We are a packing-line service company that builds and maintains its own equipment at customers' sites.
Stacking cartons by hand at the end of a line is hard on people, so we want a palletizing cell that does it.

1. We need 20 cells a year.
2. Cartons are taped 206 mm cubes of up to 13.6 kg. One is stacked every 15 s, two shifts a day.
3. They arrive in single file from the left, 780 mm above the floor.
4. Two 48 x 40 inch pallets (1,219 x 1,016 mm) stand side by side. A hand truck brings them from the front, up to 20 mm off line.
5. Stacks reach 1.4 m, pallet included.
6. The printed face must look outward on all four sides of a stack.
7. The cell, with everything that moves, fits 4.2 m along the front, infeed included, 3.1 m in depth and 5.2 m in height.
8. It weighs at most 850 kg without pallets.
9. A power cut must drop neither a carton nor the lifting parts.
10. Motion must stop before a person who walks in can reach it, to ISO 13855.
11. The site gives 230 V single phase at 16 A, and 500 l/min of air at 7.5 bar. The hall is dry, 5 to 35 °C, with cardboard dust.
12. Two of our fitters must be able to repair any axis on site. Wearing parts at the tool are changed without taking the tool down.
13. Parts and labour should stay under 55,000 euros a cell.
14. We saw, mill, turn and assemble. We have no welder for frames, and our folding press takes 1.6 m.

**Design reasoning**

## What the cartons and pallets ask

Four cartons by five fit a pallet at 210 mm pitch. Their outer centres lie 193 mm inside the pallet's long edges and 190 mm inside its short ones. The tool must reach all of them and the carton at the end of the belt.

I estimate the gripper at 14 kg and the mast with its cage at 38 kg. With a carton, 66 kg hang on the lifting axis: 644 N. The Y drive moves 114 kg and the X drives 220 kg.

## Above the pallets, not beside them

| Option | At the brief's limits | Verdict |
|---|---|---|
| Bought jointed arm | Carries 27.6 kg at about 1.4 m; one costly unit that the fitters cannot repair | Loses on needs 12 and 13 |
| Column on a floor track | Holds the load 1.1 m out, and takes floor for its track | Loses: gripper and carton tip its slides with 27.6 x 9.81 x 1.1 = 298 N m |
| Gantry on posts | Leaves the floor free; each axis is built from small units | Chosen |

The frame is 2,475 x 2,295 mm and 2,080 mm high, of 90 mm aluminium T-slot profile with screwed plates and braces. A frame of 80 x 80 x 4 steel tube needs a welder and adds 28.7 m x (9.4 - 5.8) kg/m = 103 kg, where only 80 to 150 kg are in hand.

A screwed frame isn't machined flat. Each rail therefore stands on three mounts and is shimmed to its line.

## Two belts along X, one along Y

The X rails are 2,205 mm apart, but the bridge's carriages on each rail only 315 mm. Driven from one side the bridge would rack, so both rails have a motor and the two run in step.

The Y rails are 315 mm apart with carriages 450 mm apart. One belt pulls 157.5 mm off the middle: 200 N x 0.1575 m / 0.45 m = 70 N on the carriages. The second Y rail is therefore passive, which saves a motor, a brake and a belt.

A ramp of 0.8 m/s² asks 176 N of X and 91 N of Y. The drives give 400 and 200 N up to 500 mm/s, but only 220 and 110 N at 1,000 mm/s. That leaves 44 and 19 N for friction at full speed; the drag of seals, wipers and chains must be measured, and ramp or speed cut if it is more.

Steel bands close the rails against dust.

## Lifting 66 kg without dropping it

| Drive | Result |
|---|---|
| Belt | One broken belt drops the mast |
| 20 mm ball screw, 1.9 m long | Whips near 700 rev/min; 350 mm/s at 20 mm lead needs 1,050 |
| Rack with two pinions | Chosen |

One geared motor gives 500 N at 350 mm/s, less than the weight, so there are two. Together they give 1,000 N; a 1 m/s² ramp asks 66 x 10.8 = 713 N.

Each drive has its own brake: 8 N m x 5 / 0.0225 m = 1,780 N. Either one holds the mast alone.

The mast runs in eight ball bushings over a height of 375 mm. In a hard stop, drives and brakes together slow X with (400 + 2 x 242) N / 220 kg = 4 m/s². If all 66 kg sat at the foam, 2.34 m below them, the lowest pair would take 66 x 4 x (2.34 + 0.375) / 0.375 / 2 = 956 N each, of 1,000 N. The real centre lies higher, but an open bushing carries less toward its opening, so the load must be worked out from that centre and compared with the maker's rating in this direction, then tested.

## Turning a carton with air on board

Printed faces outward need quarter turns, so a fourth axis turns ±180 degrees. Gripper and carton have about 0.33 kg m²; reaching 180 degrees/s in 0.25 s takes 4 N m of the 20 N m at hand. A crossed roller bearing carries the tool.

Hose and tool cable cross this axis as a flat spiral that winds and unwinds on a tray. A rotary union with slip ring costs more and has no way through the solid gearbox shaft. At 3,840 cartons a day the spiral is a wearing part. Its clips open with the gripper in place.

## Holding a carton that covers part of the pad

The pad is 200 x 400 mm with 50 foam cells. Twenty covered cells of 26 mm at -50 kPa hold 20 x 531 mm² x 0.05 N/mm² = 530 N, four times the carton's weight. The 30 open ones leak about 135 l/min through 0.8 mm holes; two ejectors draw 170.

## Belt and pallet lanes

Three queued cartons weigh 400 N. With friction of 0.4 above and below the belt they drag 320 N; the drive gives 340 N. These 6% rest on a guessed friction and must also move belt and rollers, so the pull has to be measured, and the drive geared down further if it falls short. The steel bed is folded in two lengths, 1,418 and 726 mm, to suit the press.

Pallets enter lanes 1,057 and 1,041 mm wide, between ends that slope at 30 degrees.

## Pieces and how they are made

| Pieces | Material | Process |
|---|---|---|
| Frame, bridge, mast | aluminium 6063-T6 | sawn profile, ends tapped where screwed; mast also drilled |
| Actuator bodies, carriages | aluminium 6063-T6 | sawn from their own sections, drilled; carriages also milled |
| Joining plates | aluminium 6061-T6 | laser cut, 6 mm |
| End blocks, pinion housings | aluminium 6061-T6 | milled |
| Drive shafts, pinions, racks | steel C45 | turned; hobbed and hardened; milled and toothed |
| Rollers | free-cutting steel | turned, zinc plated |
| Conveyor bed | stainless steel 304 | laser cut, folded |
| Guard panels | polycarbonate | routed |
| Belt guard, hose clips | PA12 | powder printed |
| Gripper plates; pad | aluminium 6061-T6; foam | laser cut; plates also drilled and milled |

At 20 cells a year no piece gets a mould. One drive shaft serves all six belt pulleys and both pinions. Motors, gearboxes, brakes, rails, belts, controllers and safety devices are bought. The seven motors are of two sizes and the five brakes are alike.

Panels have 11 mm holes round M8 screws. A 15 K change moves holes 1,795 mm apart by 42e-6 x 1,795 x 15 = 1.1 mm; the play is 1.5 mm each way.

## Guarding, cables and air

Panels close the sides and rear, a light curtain covers the infeed from 945 to 1,545 mm up, and a scanner on the left front post watches the floor before the open front. Its field lies level, 300 mm up, so that nobody crawls under it. One 12 mm cable serves each motor. Cables reach the bridge, the carriage and the mast through three drag chains.

## Assembly and service

Slot nuts go in first, then frame, conveyor stand with its belt, pallet stops, guards, rails, bridge, tower, mast, cage, gripper and the Y and Z drag chains; the X chain goes on with the bridge. The gantry's belts are tensioned through the end blocks with a long key. The foam peels off from below.

## Check against the brief

| Need | Verdict |
|---|---|
| 20 a year | Met without moulds; the sections of actuators, gussets and shaft supports need extrusion dies |
| 13.6 kg every 15 s | Farthest first-layer place: 2 x (0.7 lift + 2.8 travel + 2.6 lower) + 1 = 13.2 s, to which the mast's sway and the way round a full left stack must be added; to be tested. The life of belts, rails and bushings at two shifts a day is still to be worked out |
| Infeed at 780 mm | Met: 781 mm, on adjustable feet |
| Pallets 20 mm off line | Met: 24 mm at the tighter lane |
| Stack of 1.4 m | Met: seven layers, 1,564 mm, pass 48 mm under a carried carton |
| Printed face outward | Met: the tool turns ±180 degrees |
| Space | Met in motion: 3.8 x 2.75 m, 4.63 m high |
| 850 kg | 700 kg estimated, up to 770 by adding up pieces; to be weighed with the air receiver, battery supply and infeed guards, for which as little as 80 kg may be left |
| Power cut | Brakes close, and the vacuum stays on while the air lasts. The mast's hard stop, estimated at 22.7 m/s², asks 442 of 530 N; to be tested. Cartons ask a factor of 2, not 1.2, so one Z brake must close a set time after the other, even if that one fails: (2 x 1,780 - 644) / 22.7 = 128 kg then slow at (1,780 - 644) / 128 = 8.9 m/s², which asks 13.6 x 18.7 = 254 N. Half of 530 N is 265 N, which leaves little for a brake stronger than rated, so this stop needs its own trial |
| ISO 13855 | Missed by the cell alone: people must be kept 1,600 mm/s x 0.5 s = 0.8 m from the front, plus the standard's allowance for reach, and the infeed is open below the curtain. The site needs fences at both sides of the front and a measured stopping time. As hand trucks need the front itself open, the scanner sits low and watches the floor to 0.8 + 1.2 = 2.0 m ahead of the foremost moving part, the Y drag chain. This comes 0.3 m before the frame, so the field's far corner lies 3.3 m from the scanner, which sees 4 m. The infeed must still be closed, under the belt too, but for a carton tunnel too long for an arm to reach the gripper. The model below still lacks this closed infeed and the changes to brakes, air, power supply and rails; all of them hold up its release |
| Supply | Met in work: 13 A, 454 l/min; charging the battery and filling the receiver must keep within the other 3 A and 46 l/min |
| Temperature, dust | Panels met; the rack's greased teeth, the mast's shafts and the gripper's unfiltered 0.8 mm holes are open to dust and need cleaning, at intervals that a trial must set. The bought parts' temperature ratings are still to be checked |
| Repair | Met for motors, belts and the tool's wearing parts, with the tool in place. Missed for the rails: those of X lie under 206 kg of bridge and those of Y under about 100 kg of tower and mast, so changing one needs a hoist. Screw props must carry these weights instead, on seats at frame and bridge that have to be worked out, as does a way to hold mast and gripper, 52 kg, while bushings or pinions are changed |
| 55,000 euros | Not costed, which must be done before release; served by the stock profile, the passive Y rail and the shared parts |
| Shop limits | Met: no welds, longest fold 1,418 mm; laser cutting, hobbing, printing and coating are bought in |

Weak spots still open: the mast is only 45 mm thick along X and will sway as X stops; how far and how long must be worked out, and the mast stiffened if the cycle can't wait. Within its strokes the gripper can hit the conveyor, the pallet stops and a rear post, so only the controller's zones keep it clear; whether limit switches must back them up has to be settled before release. A loss of air, unlike a power cut, releases the carton, and a long cut stops the compressor too: an air receiver with check valve and pressure switch, and a battery supply for the controllers, must let the cell set the carton down first; their sizes are still open. A hose that bursts past the receiver still drops the carton, inside the guards; a second supply at the ejectors against this is yet to be worked out.

design.py (build123d, millimetres) builds the pieces and their assembly, and ends with product, the parts list, where each made piece names the folder of its shop programs. Its other words: bodies: what moves as one, the first standing still; joins: how the copies of a body hold; joints: a tree, each at 0 in the pose drawn; couples: gears, screws, belts and cables; cables: drawn only; order: each copy with the way it comes from, and how far; show: about six seconds of the product at work; beside: lies by the product; slings: cloth or cord fast to two bodies; bends: pressed aside as the other moves; yearly: how many are made in a year; spec: the ratings, loads, sizes and flows of such a product; drives: what moves each axis; tools: tool points with their payload. Part 1 of 5:

FILE: design.py
"""Palletizing gantry robot cell: T-slot frame, belt-driven X and Y, rack-driven mast, rotary vacuum gripper, infeed conveyor."""
import math
from collections import defaultdict, namedtuple

from build123d import *

# The origin is on the floor under the front left corner; x runs along the open front, y to the back.

X, Y, Z = Vector(1, 0, 0), Vector(0, 1, 0), Vector(0, 0, 1)
ON_BASE = (Align.CENTER, Align.CENTER, Align.MIN)
HANGING = (Align.CENTER, Align.CENTER, Align.MAX)

# ---- Profile system: 45 series, slot 10
GRID = 45
HALF = GRID / 2
LIP = 4.5
SLOT_DEPTH = 13.5
SLOT = [(7.5, 0), (5, 2.5), (5, LIP), (11, LIP), (11, 9.7), (7.2, SLOT_DEPTH)]  # half a slot with its V mouth: across, deep
EDGE = 1.5  # chamfer along a profile's corners
CORE = 6.8  # screw port, the core size of M8
CORNER_VOID = (2, 9)  # from the outer faces
SKIN = 2.5  # wall round the inner void
END_THREAD = 24
CLEAR = {4: 4.5, 5: 5.5, 6: 6.6, 8: 9}  # clearance holes
HEAD_ROOM = {4: 8, 5: 10, 6: 11, 8: 14}  # counterbores
PITCH = {4: 0.7, 5: 0.8, 6: 1, 8: 1.25, 12: 1, 16: 2}
GRIP = 6  # plates, gussets, panels and lugs under an M8 x 16

# ---- Frame
WIDTH, DEPTH, TOP = 2475, 2295, 2080
POST = 2 * GRID
FOOT_H, FOOT_PLATE = 80, 20
POST_Z = FOOT_H + FOOT_PLATE
UNDER_BEAM = TOP - POST
LOW_Z = 150  # underside of the low rails
SIDE_POST_Y, REAR_POST_X = 1080, 1215  # front and left faces of the middle posts
CURTAIN_POST_Y, LINTEL_Z = 1575, 1635
WEDGE_LONG, WEDGE_SHORT = 60, 15
WEDGE_SEAT = 10  # under the screws that hold a wedge to its brace
WEDGE_BOLT = 11  # height of the slot bolt on the slanted face
GUSSET_W, GUSSET_RIB = 42, 4
GUSSETS = {"Gusset": (44, 6.5, (HALF,)), "Large gusset": (88, 8.5, (HALF, 3 * HALF))}  # leg, pocket's corner radius, holes
PANEL_GAP, PANEL_HOLE, PANEL_CORNER = 3, 11, 4  # polycarbonate grows three times as much as the frame

# ---- Enclosed belt actuator: x along it, z = 0 at its underside
BODY_L, BODY = 2295, 90
BLOCK_L = 124
PORTS = [(y, z) for y in (-26, 26) for z in (10, 80)]  # screw ports that hold the end blocks
OPENING = 19.5  # half the gap in the body's top
BODY_WALL, BODY_FLOOR, BODY_LIP = 4, 27, 73
BELT_WAY = (12, 8, 18.5)  # the return run's channel: half width, floor, roof
AXLE_X, AXLE_Z = 76.5, 45  # the pulley's axis, from the end block's inner face
PULLEY_ROOM = (119, 15, 88, 10.5)  # long, half wide, high, corner radius
SENSOR_X, SENSOR_Z, SPARE_PORT_Z = 18, 52, 68
BUMPER_AT = (24, 63)
BUMPER_D, BUMPER_H = 12, 10
STRIP_W, STRIP_T = 52, 0.15  # the sealing band lies 6.5 on each lip
MAGNET, MAGNET_Y = (4, 2), 23  # a magnetic strip in each lip holds it down
STRIP_CLAMP, STRIP_CLAMP_X, STRIP_SCREW_Y = (30, 86, 4), 95, 37
LIFTER_D, LIFTER_FIT, LIFTER_X, LIFTER_Z = 5, 0.1, 54, 96.5  # two rods lift the band through each carriage
LIFTER_WAY, LIFTER_LAND, LIFTER_LEAD = 5.1, 3, 0.5  # each slides through both walls, and only a short land in the far one grips it
COVER_T, COVER_SCREW_Y = 1.5, 38
RAIL_W, RAIL_H, RAIL_PITCH, RAIL_HOLES = 20, 17.5, 60, 37  # size 20 profile rail
BALL_BLOCK = (77.5, 44, 30)  # long, wide, top above the rail's underside
BALL_BLOCK_HOLES = [(x, y) for x in (-18, 18) for y in (-16, 16)]
CARRIAGE_L, CARRIAGE_W, CARRIAGE_TOP, CARRIAGE_UNDER = 180, 135, 112.5, 92.5
SADDLE_L, SADDLE_W, SADDLE_Z, SADDLE_SHOULDER = 90, 56, BODY_FLOOR + BALL_BLOCK[2], 71
TUNNEL_W, CHEEK, STRIP_WAY, STRIP_WAY_R = 27, 5, STRIP_W + 2, 6
BELT_TUNNEL, STRIP_TUNNEL = (64, 89.5), (98, 101)
SADDLE_SEAT = SADDLE_Z + 4.5  # under the heads of the ball block's screws
CARRIAGE_HOLES = [(x, y) for x in (-67.5, -22.5, 22.5, 67.5) for y in (-45, 45)] + [(x, y) for x in (-67.5, 67.5) for y in (-22.5, 22.5)]
WIPER_L, WIPER_W, WIPER_H, WIPER_SCREW_Y, WIPER_LIP = 20, 130, 18, 57, (5, 50)
WIPER_Z = CARRIAGE_TOP - 10
CLAMP_W, CLAMP_TEETH, CLAMP_NOSE, CLAMP_GAP, CLAMP_INSET = 26.6, 6, 30, 24, 16
CLAMP_HORN, KEEPER = (10, 3, 89), (26, 9.5)  # long, wide, top; wide, high
FLAG_Z, NOSE_TOP, TENSION_Z, TENSION_SCREW = 46, 74, 84.5, 90
TENSION_ARCH, TENSION_FEET = (11, 80.2), (21, 65)  # the opening for the belt, and the plate's screws
MOUNT_X = (-1057.5, 0, 1057.5)
MOUNT_H, SHOE_T, SHOE_LUG, LUG_DEEP, CLEVIS_H, PIVOT_Z = 45, 10, 20, 35, 30, -24
MOUNT_SHIM, CLEVIS_PLAY = (70, 18, 1), 1.5  # shims of 0 to 2.5 set a rail's line
SHOE_HOLES = [(x, y) for x in (-67.5, 67.5) for y in (-17.5, 17.5)]
CLEVIS_HOLES = [(x, y) for x in (-HALF, HALF) for y in (-HALF, HALF)]
AXIS_BELT = dict(pitch=8, width=20, land=0.7, back=1.55)  # HTD 8M-20
AXIS_TEETH = 26  # 208 mm a turn

# ---- Drive shaft on two 6005 bearings, shared by pulleys and pinions
SHAFT_D, WHEEL_SEAT, SHAFT_HALF, COLLAR_D, HUB_HALF = 25, 26, 42, 31, 14.5
BEARING_D, BEARING_W, BEARING_Y = 47, 12, 27
JOURNAL_FIT, WHEEL_FIT, END_FLOAT = 0.01, 0.02, 0.1  # inner rings are tight on k5 journals; wheels slide on; outer rings slide in the H7 bore, between its two circlips
CIRCLIP_D, CIRCLIP_T, CIRCLIP_GROOVE = 49.5, 1.75, 1.85  # DIN 472
KEY, KEY_L, KEYWAY = 5, 25, 2.3  # DIN 6885 for a 14 shaft
WHEEL_KEY, WHEEL_KEY_H, WHEEL_KEY_SEAT, WHEEL_KEYWAY = 8, 7, 4, 3.3  # DIN 6885 for a 26 shaft

# ---- NEMA 34 flange
NEMA, NEMA_PILOT, PILOT_DEEP, MOTOR_SHAFT, SHAFT_OUT = 86, 73, 2.5, 14, 37
NEMA_HOLES = [(a, b) for a in (-34.8, 34.8) for b in (-34.8, 34.8)]
MOTOR_FLANGE, MOTOR_CAP, LARGE_MOTOR, MEDIUM_MOTOR = 12, 50, 206, 150
GEARBOX_L, GEAR_RATIO, BRAKE_L, BRAKE_FLANGE, BRAKE_COVER = 100, 5, 55, 25, 2  # each keyed shaft slides, greased, into the next hub; its own unit holds it endwise
BRAKE_DISC = (70, 6)

X_RAIL_Z = TOP + MOUNT_H
BRIDGE_X, BRIDGE_SPAN = 1292.5, 315
BRIDGE_Z = X_RAIL_Z + CARRIAGE_TOP  # underside of the bridge's supports
Y_RAIL_Y, Y_RAIL_Z = 1170, BRIDGE_Z + GRID + MOUNT_H
DECK_Z = Y_RAIL_Z + CARRIAGE_TOP
MAST_Y, MAST_Z, MAST_L = 1400, 1610, 2295
Y_CARRIAGE_SPAN, CHAIN_ARM = 450, 675
# Within its strokes the gripper can reach the conveyor, the pallets' stops and the rear middle post; only the controller's zones keep it clear
X_RANGE, Y_RANGE, Z_RANGE, C_RANGE = (-985, 875), (-1105, 618), (-985, 710), (-180, 180)  # each slide ends past its sensor, 5 to 7 before its bumpers

# ---- Mast drive
MODULE, PINION_TEETH, BACKLASH, FACE_W = 1.5, 30, 0.2, 18  # 45 pitch diameter, 141.37 mm a turn
PINION_R, PINION_HUB = MODULE * PINION_TEETH / 2, 38
RACK_PITCH, RACK_TEETH, RACKS = math.pi * MODULE, 115, 4
RACK_L = RACK_PITCH * RACK_TEETH
RACK_LINE, RACK_FOOT, RACK_NECK, RACK_GROOVE = 9, 9.5, 9.6, 4.7  # pitch line above the mast's face; the foot lies in its slot
RACK_TAPS = [RACK_L / 2 + k * 210 for k in (-1, 0, 1)]  # M5, for screws through the mast from its rear slot
RACK_BLOCK, MAST_CAP = (45, 34, 15), 10  # wide, long, high; the upper one butts on the mast's cap
RACK_BUMPERS = (16, 8.5)  # off centre, above the mast's face
MAST_SENSOR = (16, 131)  # from the pinion's middle; the rack's end block passes 2 behind it
RACK_TOP = MAST_Z + MAST_L - RACK_BLOCK[1]
PINION_Y = MAST_Y - GRID - RACK_LINE - PINION_R
TOWER_Y = PINION_Y - GRID  # rear face of the tower
TOWER_H = 315
Y_CARRIAGES = TOWER_Y - POST + Y_CARRIAGE_SPAN / 2  # midway between them
PINION_Z = (DECK_Z + 97.5, DECK_Z + 322.5)
HOUSING_W, HOUSING_H, HOUSING_BACK, HOUSING_T, HOUSING_WING = 127, 215, 28.5, 14, (26, 41.5)
RACK_WAY, PINION_ROOM = (11, 19), (15, 27, 8.5)
HOUSING_TAPS = [(x, z) for x in (-HALF, HALF) for z in (-30, 15)]
GUIDE_D, GUIDE_X, GUIDE_Y = 16, 45, MAST_Y - HALF
SHAFT_THREAD = 11.5  # the shafts are tapped blind from their supports, so that the raceway stays whole
BUSH_Z, BUSH_SCREWS, BUSH_L, SPARE_X = 75, 10.5, 44, 25
BUSH_SHIM = (31, BUSH_L, 0.5)  # shims of 0.1 to 0.9 under the bushings set the backlash
BUSH_SEAT = GUIDE_Y - PINION_Y - HOUSING_BACK - BUSH_SHIM[2]
SUPPORT_L, SUPPORT_W, SUPPORT_WEB, SUPPORT_PITCH, SUPPORTS = 85, 20, 9, 315, 8
SUPPORT_RIDGE, SUPPORT_FOOT, SUPPORT_SCREWS = 2, 53, (-25, 25)  # the foot reaches back over the next slot

# ---- Tool cage, rotary axis and gripper
CAGE, CAGE_PLATE, CAGE_POST = 180, 10, 220
CAGE_Z = MAST_Z - CAGE_PLATE - CAGE_POST - GRID  # underside of the cage's lower frame
TABLE_T, TABLE_BORE, RING_SINK = 20, 40, 3
TABLE_HOLES = [(a * HALF, b * 3 * HALF)[::k] for a in (-1, 1) for b in (-1, 1) for k in (1, -1)]
RING_BORE, RING_D, RING_W, RING_SPLIT, RING_IN_PCD, RING_OUT_PCD = 35, 95, 15, 66, 45, 83  # crossed roller bearing
HUB_D, HUB_T, HUB_STEP, HUB_SPIGOT, HUB_PCD = 72, 10, 60, 24, 60
TURN_PLATE, TURN_T = 215, 8
HOME_CAM, HOME_SENSOR_X = (93, 107, 10), 102  # half a ring passes 2.5 under the home sensor: it tells on which side of zero the gripper stands
TURN_Z = CAGE_Z - TABLE_T + RING_SINK - RING_W - HUB_T - TURN_T
NECK_D, NECK_H, NECK_FLANGE, NECK_PCD = 50, 42, 96, 32
NECK_BOLTS = [(x, y) for x in (-HALF, HALF) for y in (-31.5, 31.5)]
PAD_W, PAD_L, FOAM_T, SUCTION_T, CHAMBER_T, LID_T = 200, 400, 20, 4, 20, 6
MANIFOLD, MANIFOLD_EDGE, LID_SINK = (90, 300, 40), 3, 6.75
GALLERY_X, GALLERY_Y, GALLERY_D, G14, G14_PITCH = 33, -40, 11.8, 13.16, 1.337  # drilled vacuum galleries with G1/4 mouths
MANIFOLD_SCREWS = [(x, y) for x in (-18, 18) for y in (-120, 120)]
# A carton covers 20 cells or more. The other 30 draw 135 l/min, which leaves -50 kPa: 530 N.
# That is three times the payload's weight and inertia in work and in a ramped stop, and 1.2 times when the brakes alone stop the mast.
SUCTION_PITCH, SUCTION_GRID, RESTRICTOR, FOAM_HOLE = 36, (5, 10), 0.8, 26
CORD, SEAL_GROOVE, SEAL_LOOP, PORT_RING = 2, (2.5, 1.55), (169, 364, 10), 16  # O-rings squeezed 22 %: groove, the chamber's loop, bore at the ports
GROOVE_W, GROOVE_L, CROSS_W = 14, 350, 24
PAD_SCREWS = [(x, y) for x in (-92, 92) for y in (-190, -65, 65, 190)] + [(0, y) for y in (-190, 190)]
EJECTOR, EJECTOR_X, EJECTOR_SCREW_Y, VACUUM_PORT = (36, 300, 36), 67, 161, 12
LID_Z = TURN_Z - GRID - NECK_H - MANIFOLD[2] - LID_T
FOAM_Z = LID_Z - CHAMBER_T - SUCTION_T - FOAM_T

# ---- The air hose, with the tool cable bound on its back, passes the rotary axis as a flat spiral round the neck, like a clock spring
HOSE, TOOL_LEAD = 10, 6
HOSE_BEND, TWIN_PITCH = 5 * HOSE, (HOSE + TOOL_LEAD) / 2
SPIRAL_R, SPIRAL_STEP, SPIRAL_STEPS = (115, 60), 45, 19  # outer and inner radius at C = 0; it starts behind the neck and runs in anticlockwise
TRAY_D, TRAY_T, TRAY_BORE = 340, 3, NECK_D + 2  # the spiral lies on a clear disc that turns with the gripper
TRAY_FLAT, TRAY_ACCESS = 160, 20  # a flat at the front lets the vacuum switch be screwed in, and holes let a driver reach the lid's screws
TRAY_SCREWS, TRAY_SCREW_L, TRAY_SCREW_HEAD = [(x, y) for x in (-32, 32) for y in (-18, 18)], 35, (7, 2.8)  # M4; an open spanner reaches them from the sides, to change the spiral
TRAY_SPACER = (4.3, 8, 12)  # bore, outside, high
TRAY_SLOT = (63, 18, -80, 80)  # radius, width, start and sweep of the way down to the ejectors
TRAY_Z = TURN_Z - GRID - NECK_H + TRAY_SPACER[2]
SPIRAL_Z = TRAY_Z + TRAY_T
CLIP_SQUEEZE, CLIP_WALL = 0.3, 2.5
DRUM_D, DRUM_H, JAW_ANGLE = 96, 12, 24  # the inner clip: a drum that keeps the wound hose over its least bend, with a jaw
OUTER_CLIP, OUTER_CLIP_X, OUTER_CLIP_SCREWS = (30, 35, 14), 90, [(x, 27) for x in (-7, 7)]  # long, high, thick
HOSE_BRACKET_X, HOSE_BRACKET_Z = (135, 165), SPIRAL_Z + 3  # its upright stands 10 outside the sweep of the turning plate's corners, its foot over the tray
OUTER_HOSE_H = CLIP_WALL + HOSE / 2

# ---- Drag chains
CHAIN_H, CHAIN_LINK, CHAIN_WALL = 30, 40, 1.6
X_CHAIN = dict(fixed=600, moving=520, radius=97.5, width=75)  # straight runs from the bend's centre, each over half the stroke that shortens it
Y_CHAIN = dict(fixed=800, moving=925, radius=85, width=75)
Z_CHAIN, Z_CHAIN_LIFT = dict(fixed=615, moving=390, radius=89.5, width=45), GRIP + 1  # its moving run clears the feet of the shaft supports

# ---- Conveyor
STAND_Y = (1620, 2205)  # front and rear face of the stand
STAND_X, LEG_X = -868, (0, 495, 1260, 1890)  # left end, and the legs' left faces from it
LEG_Z, LEG_L, STRETCHER_Z = 45, 630, 330
STAND_TOP = LEG_Z + LEG_L + GRID
BELT_Y, BELT_W, BELT_T = sum(STAND_Y) / 2, 450, 2  # 10 a side to track in
HEAD_X, ROLLER_SPAN, ROLLER_Z, ROLLER_D = -1003, 2200, 760, 38
BED_W, BED_T, BED_END, TAIL_END = 471, 2, 22, 34  # the last two: from the head and the tail roller's axis to the bed
ROLLER_L, JOURNAL, JOURNAL_L, ROLLER_SHOULDER, DRIVE_END = 469, 12, 8, 16, 38
CHEEK_T, CHEEK_L, CHEEK_SCREWS, SMALL_BEARING = 10, 90, (45, 75), (28, 8)
ROLLER_FLOAT = 0.5  # each outer ring slides in its H7 seat, this far from the lip, and takes up the folded bed's width
CROWN, CROWN_L = 0.3, 120  # the rollers' ends taper, so that the belt keeps to the middle
TAKE_UP, TAKE_UP_L, TAKE_UP_SCREWS, NUT_STRIP = (-12, 8), 80, (46, 64), (40, 16, 6)  # travel of the tail roller from where the belt is taut
JACK_Y, JACK_L, JACK_HEAD = 7.5, 35, (8, 3.5)  # M5
BRACKET_L, BRACKET_LEG, BRACKET_SCREWS = 60, 50, (-20, 20)  # angle 50 x 50 x 10
DRIVE_BELT = dict(pitch=5, width=15, land=0.6, back=1.15)  # HTD 5M-15-450
DRIVE_PLANE, PULLEY_HUB, SET_SCREW_Z = 29, 8, -14  # the belt's middle, from the bed; hub and set screw of its pulleys
ROLLER_TEETH, MOTOR_TEETH, DRIVE_CENTRES, DRIVE_LEAN = 36, 20, 154.5, 18  # geared down 1.8: 340 N at the belt, for three cartons queued at the stop
MOTOR_SLIDE, MOTOR_SINK, MOTOR_NUT = (-6, 3), (11, 3.5), (10, 5.2)  # the motor slides in to take the belt and out to tension it; its screws' heads lie under the guard
MOTOR_AT = (DRIVE_CENTRES * math.sin(math.radians(DRIVE_LEAN)), -DRIVE_CENTRES * math.cos(math.radians(DRIVE_LEAN)))
GUARD_R, GUARD_H, GUARD_WALL = (34, 52), 37, 2.5
GUARD_SCREWS = [(MOTOR_AT[0] * k, MOTOR_AT[1] * k) for k in (0.25, 0.65)]
GUIDE_Z = 825  # underside of the side guide and end stop

# ---- Pallet station and load
LOCATOR_Z, LOCATOR_Y, STOP_Y = 15, 1160, 1480
STOP_STRIP = (945, 90)
LEAD_IN, LEAD_IN_ANGLE, NOSE_T = (70, 40), 30, 20  # wide, deep; they steer a pallet that comes 26 mm aside
PALLET_W, PALLET_L, PALLET_H, BOARD_T, STRINGER = 1016, 1219, 122, 16, 40  # 48 x 40 inch stringer pallet
PALLET_X, PALLET_Y = (185, 1290), 250
CARTON, CARTON_PITCH, STACK_AT = 206, 210, (1441, 378)
BELT_CARTONS = ((-572, 1800), (665, 1800))
PAYLOAD = 13.6

# Lengths of profile: cells wide, cells high, length, tapped ends
PROFILES = {
    "Corner post": (2, 2, TOP - POST_Z, 1),
    "Middle post": (2, 2, UNDER_BEAM - POST_Z, 1),
    "Long beam": (2, 2, WIDTH - 2 * POST, 0),
    "Side beam": (2, 2, DEPTH - 2 * POST, 0),
    "Front sill": (2, 2, SIDE_POST_Y - POST, 0),
    "Side sill": (2, 2, DEPTH - SIDE_POST_Y - 2 * POST, 0),
    "Rear left sill": (2, 2, REAR_POST_X - POST, 0),
    "Rear right sill": (2, 2, WIDTH - REAR_POST_X - 2 * POST, 0),
    "Side brace": (2, 1, 1125, 2),
    "Rear brace": (2, 1, 1215, 2),
    "Knee brace": (2, 1, 405, 2),
    "Front tie": (1, 1, 1845, 2),
    "Lintel": (2, 1, DEPTH - SIDE_POST_Y - 2 * POST, 0),
    "Curtain post": (2, 1, LINTEL_Z - LOW_Z - POST, 0),
    "X chain tray": (2, 1, 1305, 0),
    "Bridge support": (2, 1, 2160, 0),
    "Y chain tray": (2, 1, 990, 0),
    "Deck beam": (2, 1, 405, 0),
    "Tower post": (2, 1, TOWER_H - GRID, 0),
    "Mast": (1, 2, MAST_L, 2),
    "Cage post": (1, 1, CAGE_POST, 1),
    "Gripper bar": (2, 1, 180, 0),
    "Conveyor leg": (2, 1, LEG_L, 2),
    "Conveyor rail": (1, 1, LEG_X[-1] + POST, 0),
    "Side guide": (1, 1, 2160, 0),
    "Guide upright": (1, 1, 200, 0),
    "Locator beam": (1, 2, 495, 1),
    "Stop beam": (1, 1, WIDTH - 2 * (POST + GRIP), 0),
    **{f"Bar {length}": (1, 1, length, 0) for length in (90, 135, 180, 225, 270, 405, 450, 495, 540, 675)},
}
LEG_SCREWS = [x + k * HALF for x in LEG_X for k in (1, 3)]  # through the conveyor's rails


def cells(*rows):
    """Hole centres on the grid: each row lists its columns."""
    return [(HALF + GRID * i, HALF + GRID * j) for j, row in enumerate(rows) for i in row]


# Flat joining plates: outline, holes
PLATES = {
    "Corner plate": ([(0, 0), (180, 0), (180, 90), (90, 180), (0, 180)], cells(range(4), range(4), (0, 1), (0, 1))),
    "Tee plate": ([(0, 0), (270, 0), (270, 90), (180, 180), (90, 180), (0, 90)], cells(range(6), range(6), (2, 3), (2, 3))),
    "Leg plate": ([(0, 0), (270, 0), (270, 20), (180, 180), (90, 180), (0, 20)], [(x, HALF) for x, _ in cells(range(1, 5))] + cells((), (2, 3), (2, 3), (2, 3))),
    "Angle plate": ([(0, 0), (135, 0), (135, 45), (45, 135), (0, 135)], cells(range(3), (0,), (0,))),
    "Splice plate": ([(0, 0), (180, 0), (180, 90), (0, 90)], cells(range(4), range(4))),
    "Mast bracket": ([(45, 0), (135, 0), (135, 90), (45, 180), (0, 180), (0, 45), (45, 45)], cells((1, 2), range(3), (0,), (0,))),
    "Stop strip": ([(0, 0), (STOP_STRIP[0], 0), STOP_STRIP, (0, STOP_STRIP[1])], cells(range(21), range(21))),
    "Tower cheek": ([(0, 0), (315, 0), (315, 45), (90, 270), (0, 270)], cells((1, 2, 3, 5, 6), (0,), (0,), (0,), (0,), (0,)) + [(MAST_Y + HALF - TOWER_Y + GRID, HALF)]),
    "Pendant plate": ([(0, 0), (135, 0), (135, 135), (0, 135)], cells((0, 2))),
}
PLATES["Motor cheek"] = PLATES["Tower cheek"]
MOTOR_WINDOW = (43, 50, 153, 145)  # for the lower drive
PENDANT_SCREWS = [(30, 105), (105, 105)]


# ======================================================================== sketches and features that pieces share

def mirrored(half):
    """A closed outline from its right half."""
    return half + [(-a, b) for a, b in reversed(half) if a]


def turned(points, quarters):
    c, s = round(math.cos(quarters * math.pi / 2)), round(math.sin(quarters * math.pi / 2))
    return [(c * a - s * b, s * a + c * b) for a, b in points]


def on_circle(d, count, start=0.0):
    return [(d / 2 * math.cos(t), d / 2 * math.sin(t)) for t in (math.radians(start + 360 * k / count) for k in range(count))]


def slot_points():
    return [(-u, d) for u, d in SLOT] + SLOT[::-1]


def profile_section(wide, high):
    """Outline, voids and screw ports of a T-slot profile."""
    w, h = wide * HALF, high * HALF
    outline = []
    for k, (count, half, far) in enumerate([(wide, w, h), (high, h, w)] * 2):
        slots = [(GRID * i + HALF - half + u, d - far) for i in range(count) for u, d in slot_points()]
        outline += turned([(EDGE - half, -far), *slots, (half - EDGE, -far)], k)
    near, far = CORNER_VOID
    voids = [[(a * (w - p), b * (h - q)) for p, q in ((near, near), (far, near), (far, far), (near, far))] for a in (-1, 1) for b in (-1, 1)]
    throat = [(9, -SKIN), (9, -10.7), (15.5, -17.2)]  # the inner void, between two slots
    if wide == high == 2:
        arm = [(-u, h + d) for u, d in throat[::-1]] + [(u, h + d) for u, d in throat] + [(15.5, 15.5)]
        voids.append([p for k in range(4) for p in turned(arm, -k)])
    elif wide != high:
        arm = [(-u, HALF + d) for u, d in throat[::-1]] + [(u, HALF + d) for u, d in throat]
        voids.append(turned(arm + turned(arm, 2), high - 1))
    return outline, voids, [(GRID * i + HALF - w, GRID * j + HALF - h) for i in range(wide) for j in range(high)]


def body_section():
    side, (wide, deep) = BODY / 2, MAGNET
    groove = [(MAGNET_Y + s * (wide / 2 + 0.1), z) for s, z in ((1, BODY), (1, BODY - deep), (-1, BODY - deep), (-1, BODY))]
    half = [(side - EDGE, 0), (side, EDGE), *[(side - d, HALF + u) for u, d in slot_points()], (side, BODY - EDGE), (side - EDGE, BODY), *groove, (OPENING, BODY), (OPENING, BODY_LIP),
            (32.5, BODY_LIP), (32.5, BODY - BODY_WALL), (side - BODY_WALL, BODY - BODY_WALL), (side - BODY_WALL, 38), (28, 38), (28, BODY_FLOOR)]
    way, floor, roof = BELT_WAY
    return mirrored(half), [mirrored([(way, floor), (way, roof)])], PORTS


def carriage_section():
    cheek = TUNNEL_W / 2 + CHEEK
    half = [(SADDLE_W / 2, SADDLE_Z), (SADDLE_W / 2, SADDLE_SHOULDER), (cheek, SADDLE_SHOULDER), (cheek, CARRIAGE_UNDER), (CARRIAGE_W / 2, CARRIAGE_UNDER),
            (CARRIAGE_W / 2, CARRIAGE_TOP - 1), (CARRIAGE_W / 2 - 1, CARRIAGE_TOP)]
    return mirrored(half), [mirrored([(wide / 2, z) for z in span]) for wide, span in ((TUNNEL_W, BELT_TUNNEL), (STRIP_WAY, STRIP_TUNNEL))], []


def section_sketch(plane, outline, voids=(), ports=(), port_d=CORE):
    with BuildSketch(plane, mode=Mode.PRIVATE) as sketch:
        add(flat_face(outline))
        for void in voids:
            add(flat_face(void), mode=Mode.SUBTRACT)
        if ports:
            with Locations(*ports):
                Circle(port_d / 2, mode=Mode.SUBTRACT)
    return sketch.sketch


def flat_face(points):
    """A face on XY that looks up, whichever way its corners run."""
    area = sum(a[0] * b[1] - a[1] * b[0] for a, b in zip(points, points[1:] + points[:1]))
    return Face(Wire.make_polygon([(*p, 0) for p in (points if area > 0 else points[::-1])]))


def teardrop(r1, r2, centre):
    """Two circles, at the origin and at centre, with their tangents."""
    lean = math.atan2(centre[1], centre[0])
    spread = math.acos((r1 - r2) / math.hypot(*centre))
    rim = lambda c, r, t: (c[0] + r * math.cos(t), c[1] + r * math.sin(t))
    return [rim((0, 0), r1, lean + spread), rim((0, 0), r1, lean + math.pi), rim((0, 0), r1, lean - spread), rim(centre, r2, lean - spread), rim(centre, r2, lean), rim(centre, r2, lean + spread)]


def teardrop_face(r1, r2, centre):
    p = teardrop(r1, r2, centre)
    return Face(Wire([Edge.make_three_point_arc(*p[:3]), Edge.make_line(p[2], p[3]), Edge.make_three_point_arc(*p[3:]), Edge.make_line(p[5], p[0])]))


def bore(d, depth, way, *points):
    """Flat-bottomed holes in the part being built, from points on its surface along way."""
    add([Solid.make_cylinder(d / 2, depth, Plane(p, z_dir=way)) for p in points], mode=Mode.SUBTRACT)


def block(x, y, z, mode=Mode.ADD):
    """A box from its spans."""
    add(Solid.make_box(abs(x[1] - x[0]), abs(y[1] - y[0]), abs(z[1] - z[0]), Plane((min(x), min(y), min(z)))), mode=mode)


def revolved(points):
    """A solid of revolution about Z from (radius, z) corners."""
    add(Solid.revolve(Face(Wire.make_polygon([(r, 0, z) for r, z in points])), 360, Axis.Z))


def keyed_bore(d, z0, z1, key=KEY, way=KEYWAY, side=1):
    bore(d, z1 - z0, Z, (0, 0, z0))
    block((0, side * (d / 2 + way)), (-key / 2, key / 2), (z0, z1), Mode.SUBTRACT)


# ======================================================================== profiles

def profile(name):
    wide, high, length, tapped = PROFILES[name]
    outline, voids, ports = profile_section(wide, high)
    with BuildPart() as bar:
        extrude(section_sketch(Plane.YZ, outline, voids, ports), amount=length)
        for x, way in ((0, X), (length, -X))[:tapped]:
            bore(8, END_THREAD, way, *[(x, *p) for p in ports])
    return bar.part


def make_corner_post():
    return profile("Corner post")


def make_middle_post():
    return profile("Middle post")


def make_long_beam():
    return profile("Long beam")


def make_side_beam():
    return profile("Side beam")


def make_front_sill():
    return profile("Front sill")


def make_side_sill():
    return profile("Side sill")


def make_rear_left_sill():
    return profile("Rear left sill")


def make_rear_right_sill():
    return profile("Rear right sill")


def make_side_brace():
    return profile("Side brace")


def make_rear_brace():
    return profile("Rear brace")


def make_knee_brace():
    return profile("Knee brace")


def make_front_tie():
    return profile("Front tie")


def make_lintel():
    return profile("Lintel")


def make_curtain_post():
    return profile("Curtain post")


def make_x_chain_tray():
    return profile("X chain tray")


def make_bridge_support():
    return profile("Bridge support")


def make_y_chain_tray():
    return profile("Y chain tray")


def make_deck_beam():
    return profile("Deck beam")


def make_tower_post():
    return profile("Tower post")


RACK_Z = [RACK_TOP - (RACKS - k) * RACK_L for k in range(RACKS)]
RACK_SCREWS = [z + tap for z in RACK_Z for tap in RACK_TAPS]


def make_mast():
    with BuildPart() as mast:
        add(profile("Mast"))
        bore(CLEAR[5], POST, Z, *[(z - MAST_Z, 0, -GRID) for z in RACK_SCREWS])
    return mast.part


def make_cage_post():
    return profile("Cage post")


def make_gripper_bar():
    return profile("Gripper bar")


def make_conveyor_leg():
    return profile("Conveyor leg")


def make_side_guide():
    return profile("Side guide")


def make_guide_upright():
    return profile("Guide upright")


def make_locator_beam():
    return profile("Locator beam")


def make_stop_beam():
    return profile("Stop beam")


def make_bar_90():
    return profile("Bar 90")


def make_bar_135():
    return profile("Bar 135")


def make_bar_180():
    return profile("Bar 180")


def make_bar_225():
    return profile("Bar 225")


def make_bar_270():
    return profile("Bar 270")


def make_bar_405():
    return profile("Bar 405")


def make_bar_450():
    return profile("Bar 450")


def make_bar_495():
    return profile("Bar 495")


def make_bar_540():
    return profile("Bar 540")


def make_bar_675():
    return profile("Bar 675")


def make_conveyor_rail():
    with BuildPart() as rail:
        add(profile("Conveyor rail"))
        bore(HEAD_ROOM[8], 2 * LIP, -Z, *[(x, 0, HALF) for x in LEG_SCREWS])  # the heads pass the lips and bear on the slot's floor
        bore(CLEAR[8], GRID, -Z, *[(x, 0, HALF) for x in LEG_SCREWS])
    return rail.part


# ======================================================================== plates, gussets and panels

def plate(name):
    outline, holes = PLATES[name]
    with BuildPart() as flat:
        with BuildSketch():
            add(flat_face(outline))
            with Locations(*holes):
                Circle(CLEAR[8] / 2, mode=Mode.SUBTRACT)
        extrude(amount=GRIP)
    return flat.part


def make_corner_plate():
    return plate("Corner plate")


def make_tee_plate():
    return plate("Tee plate")


def make_leg_plate():
    return plate("Leg plate")


def make_angle_plate():
    return plate("Angle plate")


def make_splice_plate():
    return plate("Splice plate")


def make_mast_bracket():
    return plate("Mast bracket")


def make_stop_strip():
    return plate("Stop strip")


def make_tower_cheek():
    return plate("Tower cheek")


def make_motor_cheek():
    x0, y0, x1, y1 = MOTOR_WINDOW
    with BuildPart() as cheek:
        add(plate("Motor cheek"))
        block((x0, x1), (y0, y1), (0, GRIP), Mode.SUBTRACT)
    return cheek.part


def make_pendant_plate():
    with BuildPart() as flat:
        add(plate("Pendant plate"))
        bore(CLEAR[6], GRIP, Z, *[(*p, 0) for p in PENDANT_SCREWS])
    return flat.part


def gusset_outline(name):
    leg = GUSSETS[name][0]
    return [(0, 0), (leg, 0), (leg, GRIP), (GRIP, leg), (0, leg)]


def gusset(name):
    leg, radius, holes = GUSSETS[name]
    with BuildPart() as bracket:
        extrude(section_sketch(Plane.XZ, gusset_outline(name)), amount=GUSSET_W / 2, both=True)
        with BuildSketch(Plane.XY.offset(GRIP)):  # the pocket between the ribs
            with Locations((GRIP + leg, 0)):
                RectangleRounded(2 * leg, GUSSET_W - 2 * GUSSET_RIB, radius)
        extrude(amount=leg, mode=Mode.SUBTRACT)
        bore(CLEAR[8], GRIP, Z, *[(s, 0, 0) for s in holes])
        bore(CLEAR[8], GRIP, X, *[(0, 0, s) for s in holes])
    return bracket.part


def make_gusset():
    return gusset("Gusset")


def make_large_gusset():
    return gusset("Large gusset")


WEDGE = [(0, 0), (WEDGE_LONG, 0), (WEDGE_SHORT, GRID), (0, GRID)]
WEDGE_NORMAL = (X + Z).normalized()
WEDGE_ROWS = {1: (0,), 2: (-HALF, HALF)}


def wedge(wide):
    """The 45 degree end of a brace."""
    with BuildPart() as end:
        extrude(section_sketch(Plane.XZ, WEDGE), amount=wide * HALF, both=True)
        for y in WEDGE_ROWS[wide]:
            bore(CLEAR[8], WEDGE_SEAT, X, (0, y, HALF))
            bore(HEAD_ROOM[8], WEDGE_LONG, X, (WEDGE_SEAT, y, HALF))
            spot = Vector(WEDGE_LONG - WEDGE_BOLT, y, WEDGE_BOLT)
            bore(CLEAR[8], GRIP, -WEDGE_NORMAL, spot)
            bore(HEAD_ROOM[8], GRID, -WEDGE_NORMAL, spot - WEDGE_NORMAL * GRIP)
    return end.part


def make_brace_wedge():
    return wedge(2)


def make_tie_wedge():
    return wedge(1)


def make_foot_plate():
    with BuildPart() as foot:
        Box(POST, POST, FOOT_PLATE, align=ON_BASE)
        bore(16, FOOT_PLATE, Z, (0, 0, 0))
        bore(CLEAR[8], FOOT_PLATE, Z, *[(*p, 0) for p in CLEVIS_HOLES])
        bore(HEAD_ROOM[8], FOOT_PLATE / 2, Z, *[(*p, 0) for p in CLEVIS_HOLES])
    return foot.part


LEAD_IN_SLOPE = math.tan(math.radians(LEAD_IN_ANGLE))


def pallet_guide(outline, thick):
    """A block for the end of a locator beam, which it meets at z = 0."""
    with BuildPart() as guide:
        extrude(section_sketch(Plane.XZ, outline), amount=GRID, both=True)
        bore(CLEAR[8], thick, Z, *[(0, y, 0) for y in WEDGE_ROWS[2]])
        bore(HEAD_ROOM[8], thick, Z, *[(0, y, WEDGE_SEAT) for y in WEDGE_ROWS[2]])
    return guide.part


def make_lead_in_block():
    wide, deep = LEAD_IN
    return pallet_guide([(-HALF, 0), (wide - HALF, 0), (wide - HALF - deep * LEAD_IN_SLOPE, deep), (-HALF, deep)], deep)


def make_divider_nose():
    return pallet_guide(mirrored([(HALF, 0), (HALF - NOSE_T * LEAD_IN_SLOPE, NOSE_T)]), NOSE_T)


def make_mount_shim():
    """Its slot is open toward +x, so that it is changed with its screw only slackened."""
    long, wide, thick = MOUNT_SHIM
    with BuildPart() as shim:
        with BuildSketch():
            Rectangle(long, wide)
            with Locations((long / 2, 0)):
                SlotCenterToCenter(long, CLEAR[8], mode=Mode.SUBTRACT)
        extrude(amount=thick)
    return shim.part


def make_bushing_shim():
    with BuildPart() as shim:
        Box(*BUSH_SHIM, align=ON_BASE)
        bore(CLEAR[6], BUSH_SHIM[2], Z, *[(0, s * BUSH_SCREWS, 0) for s in (-1, 1)])
    return shim.part


def panel_shape(name):
    """Outline and screw holes of a guard panel, along its wall and in height. Its corners clear the joining plates."""
    g, low, sill = PANEL_GAP, LOW_Z + GRID + PANEL_GAP, LOW_Z + 3 * HALF
    notch_low = lambda s, way: [(s + way * (GRID + g), LOW_Z + 180 + g), (s + way * (POST + g / 2), LOW_Z + 180 + g), (s + way * (180 + g), LOW_Z + POST + g / 2), (s + way * (180 + g), low)]
    notch_top = lambda s, way, top: [(s + way * (180 + g), top), (s + way * (180 + g), UNDER_BEAM - g / 2), (s + way * (POST + g / 2), TOP - 180 - g), (s + way * (GRID + g), TOP - 180 - g)]
    heights, beam = (480, 1110, 1740), TOP - 3 * HALF
    if name in ("Front panel", "Right panel", "Conveyor panel"):
        corner, post, way = (0, SIDE_POST_Y + POST, 1) if name == "Front panel" else (DEPTH, SIDE_POST_Y, -1)
        middle = (corner + post) / 2
        seam = notch_low(post, -way)[::-1] + [(post - way * (GRID + g), TOP - g)]
        holes = [(post - way * 3 * HALF, z) for z in heights] + [(middle, beam)]
        if name == "Conveyor panel":  # it leaves the infeed open under the lintel
            edge, lintel = CURTAIN_POST_Y + GRID - g, LINTEL_Z + g
            return [(DEPTH - GRID - g, lintel), (edge, lintel), (edge, low), *seam, *notch_top(corner, way, TOP - g)], holes + [(CURTAIN_POST_Y + HALF, z) for z in heights[:2]] + [(DEPTH - 3 * HALF, heights[2])]
        return notch_low(corner, way) + seam + notch_top(corner, way, TOP - g), holes + [(corner + way * 3 * HALF, z) for z in heights] + [(middle, sill)]
    corner, post, way = (0, REAR_POST_X + POST, 1) if name == "Rear left panel" else (WIDTH, REAR_POST_X, -1)
    top = UNDER_BEAM - g
    seam = notch_low(post, -way)[::-1] + [(post - way * (GRID + g), top)]
    outline = notch_low(corner, way) + seam + [(corner + way * (180 + g / 2), top)] + notch_top(corner, way, top)[2:]
    return outline, [(s, z) for s in (corner + way * 3 * HALF, post - way * 3 * HALF) for z in heights] + [((corner + post) / 2, sill)]


def panel(name):
    outline, holes = panel_shape(name)
    with BuildPart() as pane:
        with BuildSketch() as sheet:
            add(flat_face(outline))
            fillet(sheet.vertices(), PANEL_CORNER)
            with Locations(*holes):
                Circle(PANEL_HOLE / 2, mode=Mode.SUBTRACT)
        extrude(amount=GRIP)
    return pane.part


def make_front_panel():
    return panel("Front panel")


def make_right_panel():
    return panel("Right panel")


def make_conveyor_panel():
    return panel("Conveyor panel")


def make_rear_left_panel():
    return panel("Rear left panel")


def make_rear_right_panel():
    return panel("Rear right panel")


# ======================================================================== belt actuator

RAIL_BORES = [RAIL_PITCH * (k - (RAIL_HOLES - 1) / 2) for k in range(RAIL_HOLES)]
RAIL_SCREWS = RAIL_BORES[::2]  # the load presses the rail down
PULLEY_X = BODY_L / 2 + AXLE_X
BELT_LAND = AXLE_Z + AXIS_TEETH * AXIS_BELT["pitch"] / (2 * math.pi) - AXIS_BELT["land"]  # underside of the upper run


def make_actuator_body():
    with BuildPart() as body:
        extrude(section_sketch(Plane.YZ, *body_section()), amount=BODY_L / 2, both=True)
        for end in (-1, 1):
            bore(8, END_THREAD, X * -end, *[(end * BODY_L / 2, *p) for p in PORTS])
        bore(5, BODY_FLOOR - BELT_WAY[2], -Z, *[(x, 0, BODY_FLOOR) for x in RAIL_SCREWS])
        bore(6, 14, Z, *[(m + x, y, 0) for m in MOUNT_X for x, y in SHOE_HOLES])
    return body.part


def bearing_seats(origin, way):
    """One bore through both walls, with a circlip's groove in each, and the motor's pilot on the first. way points into the part."""
    middle = Vector(origin) + way * GRID
    bore(NEMA_PILOT, PILOT_DEEP, way, origin)
    bore(BEARING_D, 2 * GRID, way, origin)
    for out in (way, -way):
        bore(CIRCLIP_D, CIRCLIP_GROOVE, out, middle + out * (BEARING_Y + BEARING_W + END_FLOAT))


def make_guide_end_block():
    side = BODY / 2
    long, half, high, radius = PULLEY_ROOM
    with BuildPart() as end:
        block((0, BLOCK_L), (-side, side), (0, BODY))
        chamfer(end.edges().filter_by(Axis.X), EDGE)
        with BuildSketch():  # the pulley's room, open below and toward the body
            RectangleRounded(2 * long, 2 * half, radius)
        extrude(amount=high, mode=Mode.SUBTRACT)
        bore(CLEAR[8], BLOCK_L, X, *[(0, *p) for p in PORTS])
        bore(HEAD_ROOM[8], 9, -X, *[(BLOCK_L, *p) for p in PORTS])
        bore(12, BODY, Y, (SENSOR_X, -side, SENSOR_Z))
        bore(12, side, -Y, (SENSOR_X, side, SPARE_PORT_Z))
        bore(4, 9, X, *[(0, s * BUMPER_AT[0], BUMPER_AT[1]) for s in (-1, 1)])
        bore(4, 8.5, -Z, *[(STRIP_CLAMP_X, s * STRIP_SCREW_Y, BODY) for s in (-1, 1)])
        bore(4, 7, Z, *[(AXLE_X, s * COVER_SCREW_Y, 0) for s in (-1, 1)])
    return end.part


def make_pulley_end_block():
    with BuildPart() as end:
        add(make_guide_end_block())
        bearing_seats((AXLE_X, -BODY / 2, AXLE_Z), Y)
        bore(NEMA_PILOT, PILOT_DEEP, -Y, (AXLE_X, BODY / 2, AXLE_Z))  # the motor goes on either side
        for s in (-1, 1):
            bore(6, 11.5, Y * -s, *[(AXLE_X + a, s * BODY / 2, AXLE_Z + b) for a, b in NEMA_HOLES])
        bore(6, BLOCK_L - PULLEY_ROOM[0], -X, (BLOCK_L, 0, TENSION_Z))  # a long key reaches the belt's tension screw through it
    return end.part


COVER = [(0, 2 - BODY / 2), (BLOCK_L - 2, 2 - BODY / 2), (BLOCK_L - 2, BODY / 2 - 2), (0, BODY / 2 - 2)], [(AXLE_X, s * COVER_SCREW_Y) for s in (-1, 1)]


def make_end_block_cover():
    with BuildPart() as cover:
        extrude(section_sketch(Plane.XY, COVER[0], (), COVER[1], CLEAR[4]), amount=COVER_T)
    return cover.part


def make_cover_strip(centre, span):
    """As it lies: on the body's lips, and over the rods of both carriages."""
    end, crest = BODY_L / 2 + STRIP_CLAMP_X + STRIP_CLAMP[0] / 2, LIFTER_Z + LIFTER_D / 2
    hump = [(CARRIAGE_L / 2 + WIPER_L - WIPER_LIP[0], BODY), (LIFTER_X + 0.25, crest)]
    under = [(-end, BODY), *[(centre + s * span / 2 + x, z) for s in (-1, 1) for x, z in mirrored(hump)[::-1]], (end, BODY)]
    with BuildPart() as strip:
        extrude(section_sketch(Plane.XZ, under + [(x, z + STRIP_T) for x, z in under[::-1]]), amount=STRIP_W / 2, both=True)
    return strip.part


def make_magnetic_strip():
    with BuildPart() as strip:
        Box(BODY_L, *MAGNET, align=HANGING)
    return strip.part


def make_strip_clamp():
    with BuildPart() as clamp:
        Box(*STRIP_CLAMP, align=ON_BASE)
        bore(CLEAR[4], STRIP_CLAMP[2], Z, *[(0, s * STRIP_SCREW_Y, 0) for s in (-1, 1)])
    return clamp.part


def make_strip_lifter():
    with BuildPart() as rod:
        Cylinder(LIFTER_D / 2, CARRIAGE_W)
        chamfer(rod.edges().sort_by(Axis.Z)[0], LIFTER_LEAD)
    return rod.part


LIFTER_WALL = (CARRIAGE_W - STRIP_WAY) / 2
LIFTER_WAYS = {1: LIFTER_WALL + 1, -1: LIFTER_WALL - LIFTER_LAND}  # side of the carriage: depth of the clear hole


def make_carriage():
    with BuildPart() as carriage:
        extrude(section_sketch(Plane.YZ, *carriage_section()), amount=CARRIAGE_L / 2, both=True)
        for end in (-1, 1):  # the saddle is shorter than the plate
            block((end * SADDLE_L / 2, end * CARRIAGE_L), (-SADDLE_W, SADDLE_W), (SADDLE_Z, CARRIAGE_UNDER), Mode.SUBTRACT)
            slab(CARRIAGE_L, STRIP_WAY, CARRIAGE_UNDER, STRIP_TUNNEL[0], STRIP_WAY_R, (end * (SADDLE_L + CARRIAGE_L) / 2, 0), Mode.SUBTRACT)  # the band's way up
            bore(LIFTER_D - LIFTER_FIT, CARRIAGE_W, Y, (end * LIFTER_X, -CARRIAGE_W / 2, LIFTER_Z))
            for s, deep in LIFTER_WAYS.items():
                bore(LIFTER_WAY, deep, Y * -s, (end * LIFTER_X, s * CARRIAGE_W / 2, LIFTER_Z))
            bore(5, 19, X * -end, *[(end * CARRIAGE_L / 2, s * WIPER_SCREW_Y, WIPER_Z) for s in (-1, 1)])
        bore(4, 17, X, *[(-SADDLE_L / 2, s * TENSION_FEET[0], TENSION_FEET[1]) for s in (-1, 1)])
        bore(8, CARRIAGE_TOP - CARRIAGE_UNDER, -Z, *[(*p, CARRIAGE_TOP) for p in CARRIAGE_HOLES])
        bore(HEAD_ROOM[5], CARRIAGE_TOP - SADDLE_SEAT, -Z, *[(*p, CARRIAGE_TOP) for p in BALL_BLOCK_HOLES])
        bore(CLEAR[5], CARRIAGE_TOP, -Z, *[(*p, CARRIAGE_TOP) for p in BALL_BLOCK_HOLES])
    return carriage.part

def make_wiper():
    """Its lip lays the band back on the body and sweeps it."""
    long, wide = WIPER_LIP
    with BuildPart() as wiper:
        block((0, WIPER_L), (-WIPER_W / 2, WIPER_W / 2), (-WIPER_H / 2, WIPER_H / 2))
        block((WIPER_L - long, WIPER_L), (-wide / 2, wide / 2), (BODY + STRIP_T - WIPER_Z, 0))
        bore(CLEAR[5], WIPER_L, X, *[(0, s * WIPER_SCREW_Y, 0) for s in (-1, 1)])
    return wiper.part


CLAMP_GROOVE = (6, 3.5)  # wide, deep
CLAMP_GRIP = CLAMP_TEETH * AXIS_BELT["pitch"]


def make_belt_clamp():
    """x = 0 at the belt's end, which is laid in the open grooves. The keeper then pushes on the two horns; the nose trips the end sensor."""
    nose, (tail, horn, top) = CLAMP_GRIP + CLAMP_GAP, CLAMP_HORN
    with BuildPart() as clamp:
        outline = [(-tail, BELT_TUNNEL[0]), (nose, BELT_TUNNEL[0]), (nose, FLAG_Z), (nose + CLAMP_NOSE, FLAG_Z), (nose + CLAMP_NOSE, NOSE_TOP), (CLAMP_GRIP, NOSE_TOP),
                   (CLAMP_GRIP, BELT_LAND), (-tail, BELT_LAND)]
        extrude(section_sketch(Plane.XZ, outline), amount=CLAMP_W / 2, both=True)
        for s in (-1, 1):
            block((-tail, 0), (s * (CLAMP_W / 2 - horn), s * CLAMP_W / 2), (BELT_LAND, top))
        for k in range(CLAMP_TEETH):
            x = (k + 0.5) * AXIS_BELT["pitch"]
            block((x - CLAMP_GROOVE[0] / 2, x + CLAMP_GROOVE[0] / 2), (-CLAMP_W, CLAMP_W), (BELT_LAND - CLAMP_GROOVE[1], BELT_LAND), Mode.SUBTRACT)
    return clamp.part


def make_belt_keeper():
    """It slides in between the belt's back and the tunnel's roof; the tension screw passes through it."""
    wide, high = KEEPER
    with BuildPart() as keeper:
        block((0, CLAMP_GRIP), (-wide / 2, wide / 2), (-high / 2, high / 2))
        bore(CLEAR[5], CLAMP_GRIP, X, (0, 0, 0))
    return keeper.part


def make_tension_plate():
    """An arch over the belt, with the tension screw's thread; it bears on the saddle's inner face."""
    (way, roof), (across, up), cheek = TENSION_ARCH, TENSION_FEET, TUNNEL_W / 2 + CHEEK - 0.5
    outline = mirrored([(way, roof), (way, up - GRIP), (across + GRIP, up - GRIP), (across + GRIP, SADDLE_SHOULDER), (cheek, SADDLE_SHOULDER), (cheek, BELT_TUNNEL[1])])
    with BuildPart() as flat:
        extrude(section_sketch(Plane.XY, outline, (), [(s * across, up) for s in (-1, 1)], CLEAR[4]), amount=GRIP)
        bore(5, GRIP, Z, (0, TENSION_Z, 0))
    return flat.part


SHOE = mirrored([(BODY / 2, 0), (BODY / 2, -SHOE_T), (SHOE_LUG / 2, -SHOE_T), (SHOE_LUG / 2, -LUG_DEEP)])
CLEVIS_CHEEK = lambda s, gap: [(s * BODY / 2, -MOUNT_H), (s * BODY / 2, CLEVIS_H - MOUNT_H), (s * (SHOE_LUG / 2 + gap), CLEVIS_H - MOUNT_H), (s * (SHOE_LUG / 2 + gap), -LUG_DEEP)]
CLEVIS = CLEVIS_CHEEK(1, MOUNT_SHIM[2]) + CLEVIS_CHEEK(-1, CLEVIS_PLAY)[::-1]


def make_mount_shoe():
    with BuildPart() as shoe:
        extrude(section_sketch(Plane.YZ, SHOE), amount=2 * GRID, both=True)
        for end in (-1, 1):
            block((end * HALF, end * 2 * GRID), (-GRID, GRID), (-LUG_DEEP, -SHOE_T), Mode.SUBTRACT)
        bore(CLEAR[6], SHOE_T, -Z, *[(*p, 0) for p in SHOE_HOLES])
        bore(CLEAR[8], SHOE_LUG, Y, (0, -SHOE_LUG / 2, PIVOT_Z))
    return shoe.part


def make_mount_clevis():
    """The screw's head passes the near cheek. Once the rail has found its line, a shim fills the gap to the far one, and the screw clamps the lug against it."""
    with BuildPart() as clevis:
        extrude(section_sketch(Plane.YZ, CLEVIS), amount=GRID, both=True)
        bore(CLEAR[8], CLEVIS_H, Z, *[(*p, -MOUNT_H) for p in CLEVIS_HOLES])
        bore(HEAD_ROOM[8], CLEVIS_H, Z, *[(*p, GRIP - MOUNT_H) for p in CLEVIS_HOLES])
        bore(HEAD_ROOM[8], GRID, Y, (0, -GRID, PIVOT_Z))
        bore(8, GRID, Y, (0, 0, PIVOT_Z))
    return clevis.part


SHAFT_LEAD = 0.5
WHEEL_KEY_FLOOR = WHEEL_SEAT / 2 - WHEEL_KEY_SEAT


def make_drive_shaft():
    r, seat, lead = (SHAFT_D + JOURNAL_FIT) / 2, (WHEEL_SEAT - WHEEL_FIT) / 2, SHAFT_LEAD
    with BuildPart() as shaft:
        revolved([(0, -SHAFT_HALF), (r - lead, -SHAFT_HALF), (r, lead - SHAFT_HALF), (r, -HUB_HALF), (seat, lead - HUB_HALF), (seat, HUB_HALF), (COLLAR_D / 2, HUB_HALF), (COLLAR_D / 2, BEARING_Y),
                  (r, BEARING_Y), (r, SHAFT_HALF - lead), (r - lead, SHAFT_HALF), (0, SHAFT_HALF)])
        keyed_bore(MOTOR_SHAFT, -SHAFT_HALF, SHAFT_HALF)
        with BuildSketch(Plane.YZ.offset(-WHEEL_KEY_FLOOR)):  # the key's seat, opposite the motor's keyway
            SlotOverall(KEY_L, WHEEL_KEY, rotation=90)
        extrude(amount=-WHEEL_KEY, mode=Mode.SUBTRACT)
    return shaft.part


def make_spacer_sleeve():
    with BuildPart() as sleeve:
        Cylinder(COLLAR_D / 2, BEARING_Y - HUB_HALF, align=ON_BASE)
        Hole(SHAFT_D / 2 + 0.1)
    return sleeve.part


def make_brake_cover():
    with BuildPart() as cover:
        nema_block(0, BRAKE_COVER)
    return cover.part


# ======================================================================== mast drive

def make_pinion():
    base, tip, root = PINION_R * math.cos(math.radians(20)), PINION_R + MODULE, PINION_R - 1.25 * MODULE
    involute = lambda r: math.tan(math.acos(base / r)) - math.acos(base / r)
    half = lambda r: (RACK_PITCH / 2 - BACKLASH) / (2 * PINION_R) + involute(PINION_R) - involute(max(r, base))
    radii = [root, base, (base + PINION_R) / 2, PINION_R, (PINION_R + tip) / 2, tip]
    tooth = [(r, -half(r)) for r in radii] + [(r, half(r)) for r in radii[::-1]]
    teeth = [(r * math.cos(t), r * math.sin(t)) for k in range(PINION_TEETH) for r, a in tooth for t in [a + 2 * math.pi * k / PINION_TEETH]]
    with BuildPart() as pinion:
        extrude(section_sketch(Plane.XY, teeth), amount=FACE_W / 2, both=True)
        Cylinder(PINION_HUB / 2, 2 * HUB_HALF)
        keyed_bore(WHEEL_SEAT, -HUB_HALF, HUB_HALF, WHEEL_KEY, WHEEL_KEYWAY, -1)
    return pinion.part


def make_rack():
    """z = 0 at the mast's face. The ends are milled to the middle of a tooth, so that the pitch runs on across the joints."""
    lean = math.tan(math.radians(20))
    gap = [(RACK_PITCH / 4 + MODULE * lean, RACK_LINE + MODULE), (RACK_PITCH / 4 - 1.25 * MODULE * lean, RACK_LINE - 1.25 * MODULE)]
    teeth = [((k + 0.5) * RACK_PITCH + u, z) for k in range(RACK_TEETH) for u, z in [(-u, z) for u, z in gap] + gap[::-1]]
    with BuildPart() as rack:
        outline = [(0, -RACK_FOOT), (0, RACK_LINE + MODULE), *teeth, (RACK_L, RACK_LINE + MODULE), (RACK_L, -RACK_FOOT)]
        extrude(section_sketch(Plane.XZ, outline), amount=FACE_W / 2, both=True)
        for s in (-1, 1):  # grooves for the slot's lips
            block((0, RACK_L), (s * RACK_NECK / 2, s * FACE_W), (-RACK_GROOVE, 0), Mode.SUBTRACT)
        bore(5, 11.5, Z, *[(x, 0, -RACK_FOOT) for x in RACK_TAPS])
    return rack.part


def make_mast_cap():
    """It overhangs the mast's front, so that the upper end block cannot slip."""
    with BuildPart() as flat:
        block((-HALF, HALF), (-GRID - RACK_BLOCK[2], GRID), (0, MAST_CAP))
        bore(CLEAR[8], MAST_CAP, Z, *[(0, y, 0) for y in WEDGE_ROWS[2]])
    return flat.part


def make_rack_end_block():
    wide, long, high = RACK_BLOCK
    off, up = RACK_BUMPERS
    with BuildPart() as end:
        Box(long, wide, high, align=ON_BASE)
        bore(CLEAR[8], high, Z, (0, 0, 0))
        bore(HEAD_ROOM[8], high, Z, (0, 0, GRIP))
        bore(4, 9, X, *[(-long / 2, s * off, up) for s in (-1, 1)])
    return end.part


BUSH_HOLES = [(z + s * BUSH_SCREWS) for z in (-BUSH_Z, BUSH_Z) for s in (-1, 1)]


def make_pinion_housing():
    """The origin is on the pinion's axis; the mast passes behind it, at +y."""
    front = HOUSING_BACK - HOUSING_T
    with BuildPart() as housing:
        block((-HOUSING_W / 2, HOUSING_W / 2), (front, HOUSING_BACK), (-HOUSING_H / 2, HOUSING_H / 2))
        block((-HOUSING_W, HOUSING_W), (front, HOUSING_BACK), (-GRID, GRID), Mode.SUBTRACT)  # room for the gearbox, and for the far bearing to go in
        block((-GRID, GRID), (-GRID, HOUSING_BACK), (-GRID, GRID))
        block((HOUSING_WING[0], GRID), (HOUSING_BACK, HOUSING_WING[1]), (-GRID, GRID))
        block((-RACK_WAY[0], RACK_WAY[0]), (RACK_WAY[1], HOUSING_BACK), (-HOUSING_H, HOUSING_H), Mode.SUBTRACT)
        with BuildSketch(Plane.XZ.offset(PINION_ROOM[1])):
            RectangleRounded(2 * PINION_ROOM[0], 2 * PINION_ROOM[1], PINION_ROOM[2])
        extrude(amount=-2 * GRID, mode=Mode.SUBTRACT)
        bearing_seats((GRID, 0, 0), -X)
        bore(6, 14.5, -X, *[(GRID, *p) for p in NEMA_HOLES])
        bore(8, 14.5, Y, *[(x, -GRID, z) for x, z in HOUSING_TAPS])
        bore(CLEAR[6], HOUSING_T, Y, *[(s * GUIDE_X, front, z) for s in (-1, 1) for z in BUSH_HOLES])
        bore(6, HOUSING_T, Y, *[(s * SPARE_X, front, z) for s in (-1, 1) for z in BUSH_HOLES])
    return housing.part


SENSOR_PLATE = [(4, 54), (34, 54), (34, 143), (4, 143)], [(SPARE_X, z) for z in BUSH_HOLES[2:]]  # on two spare holes of a pinion housing
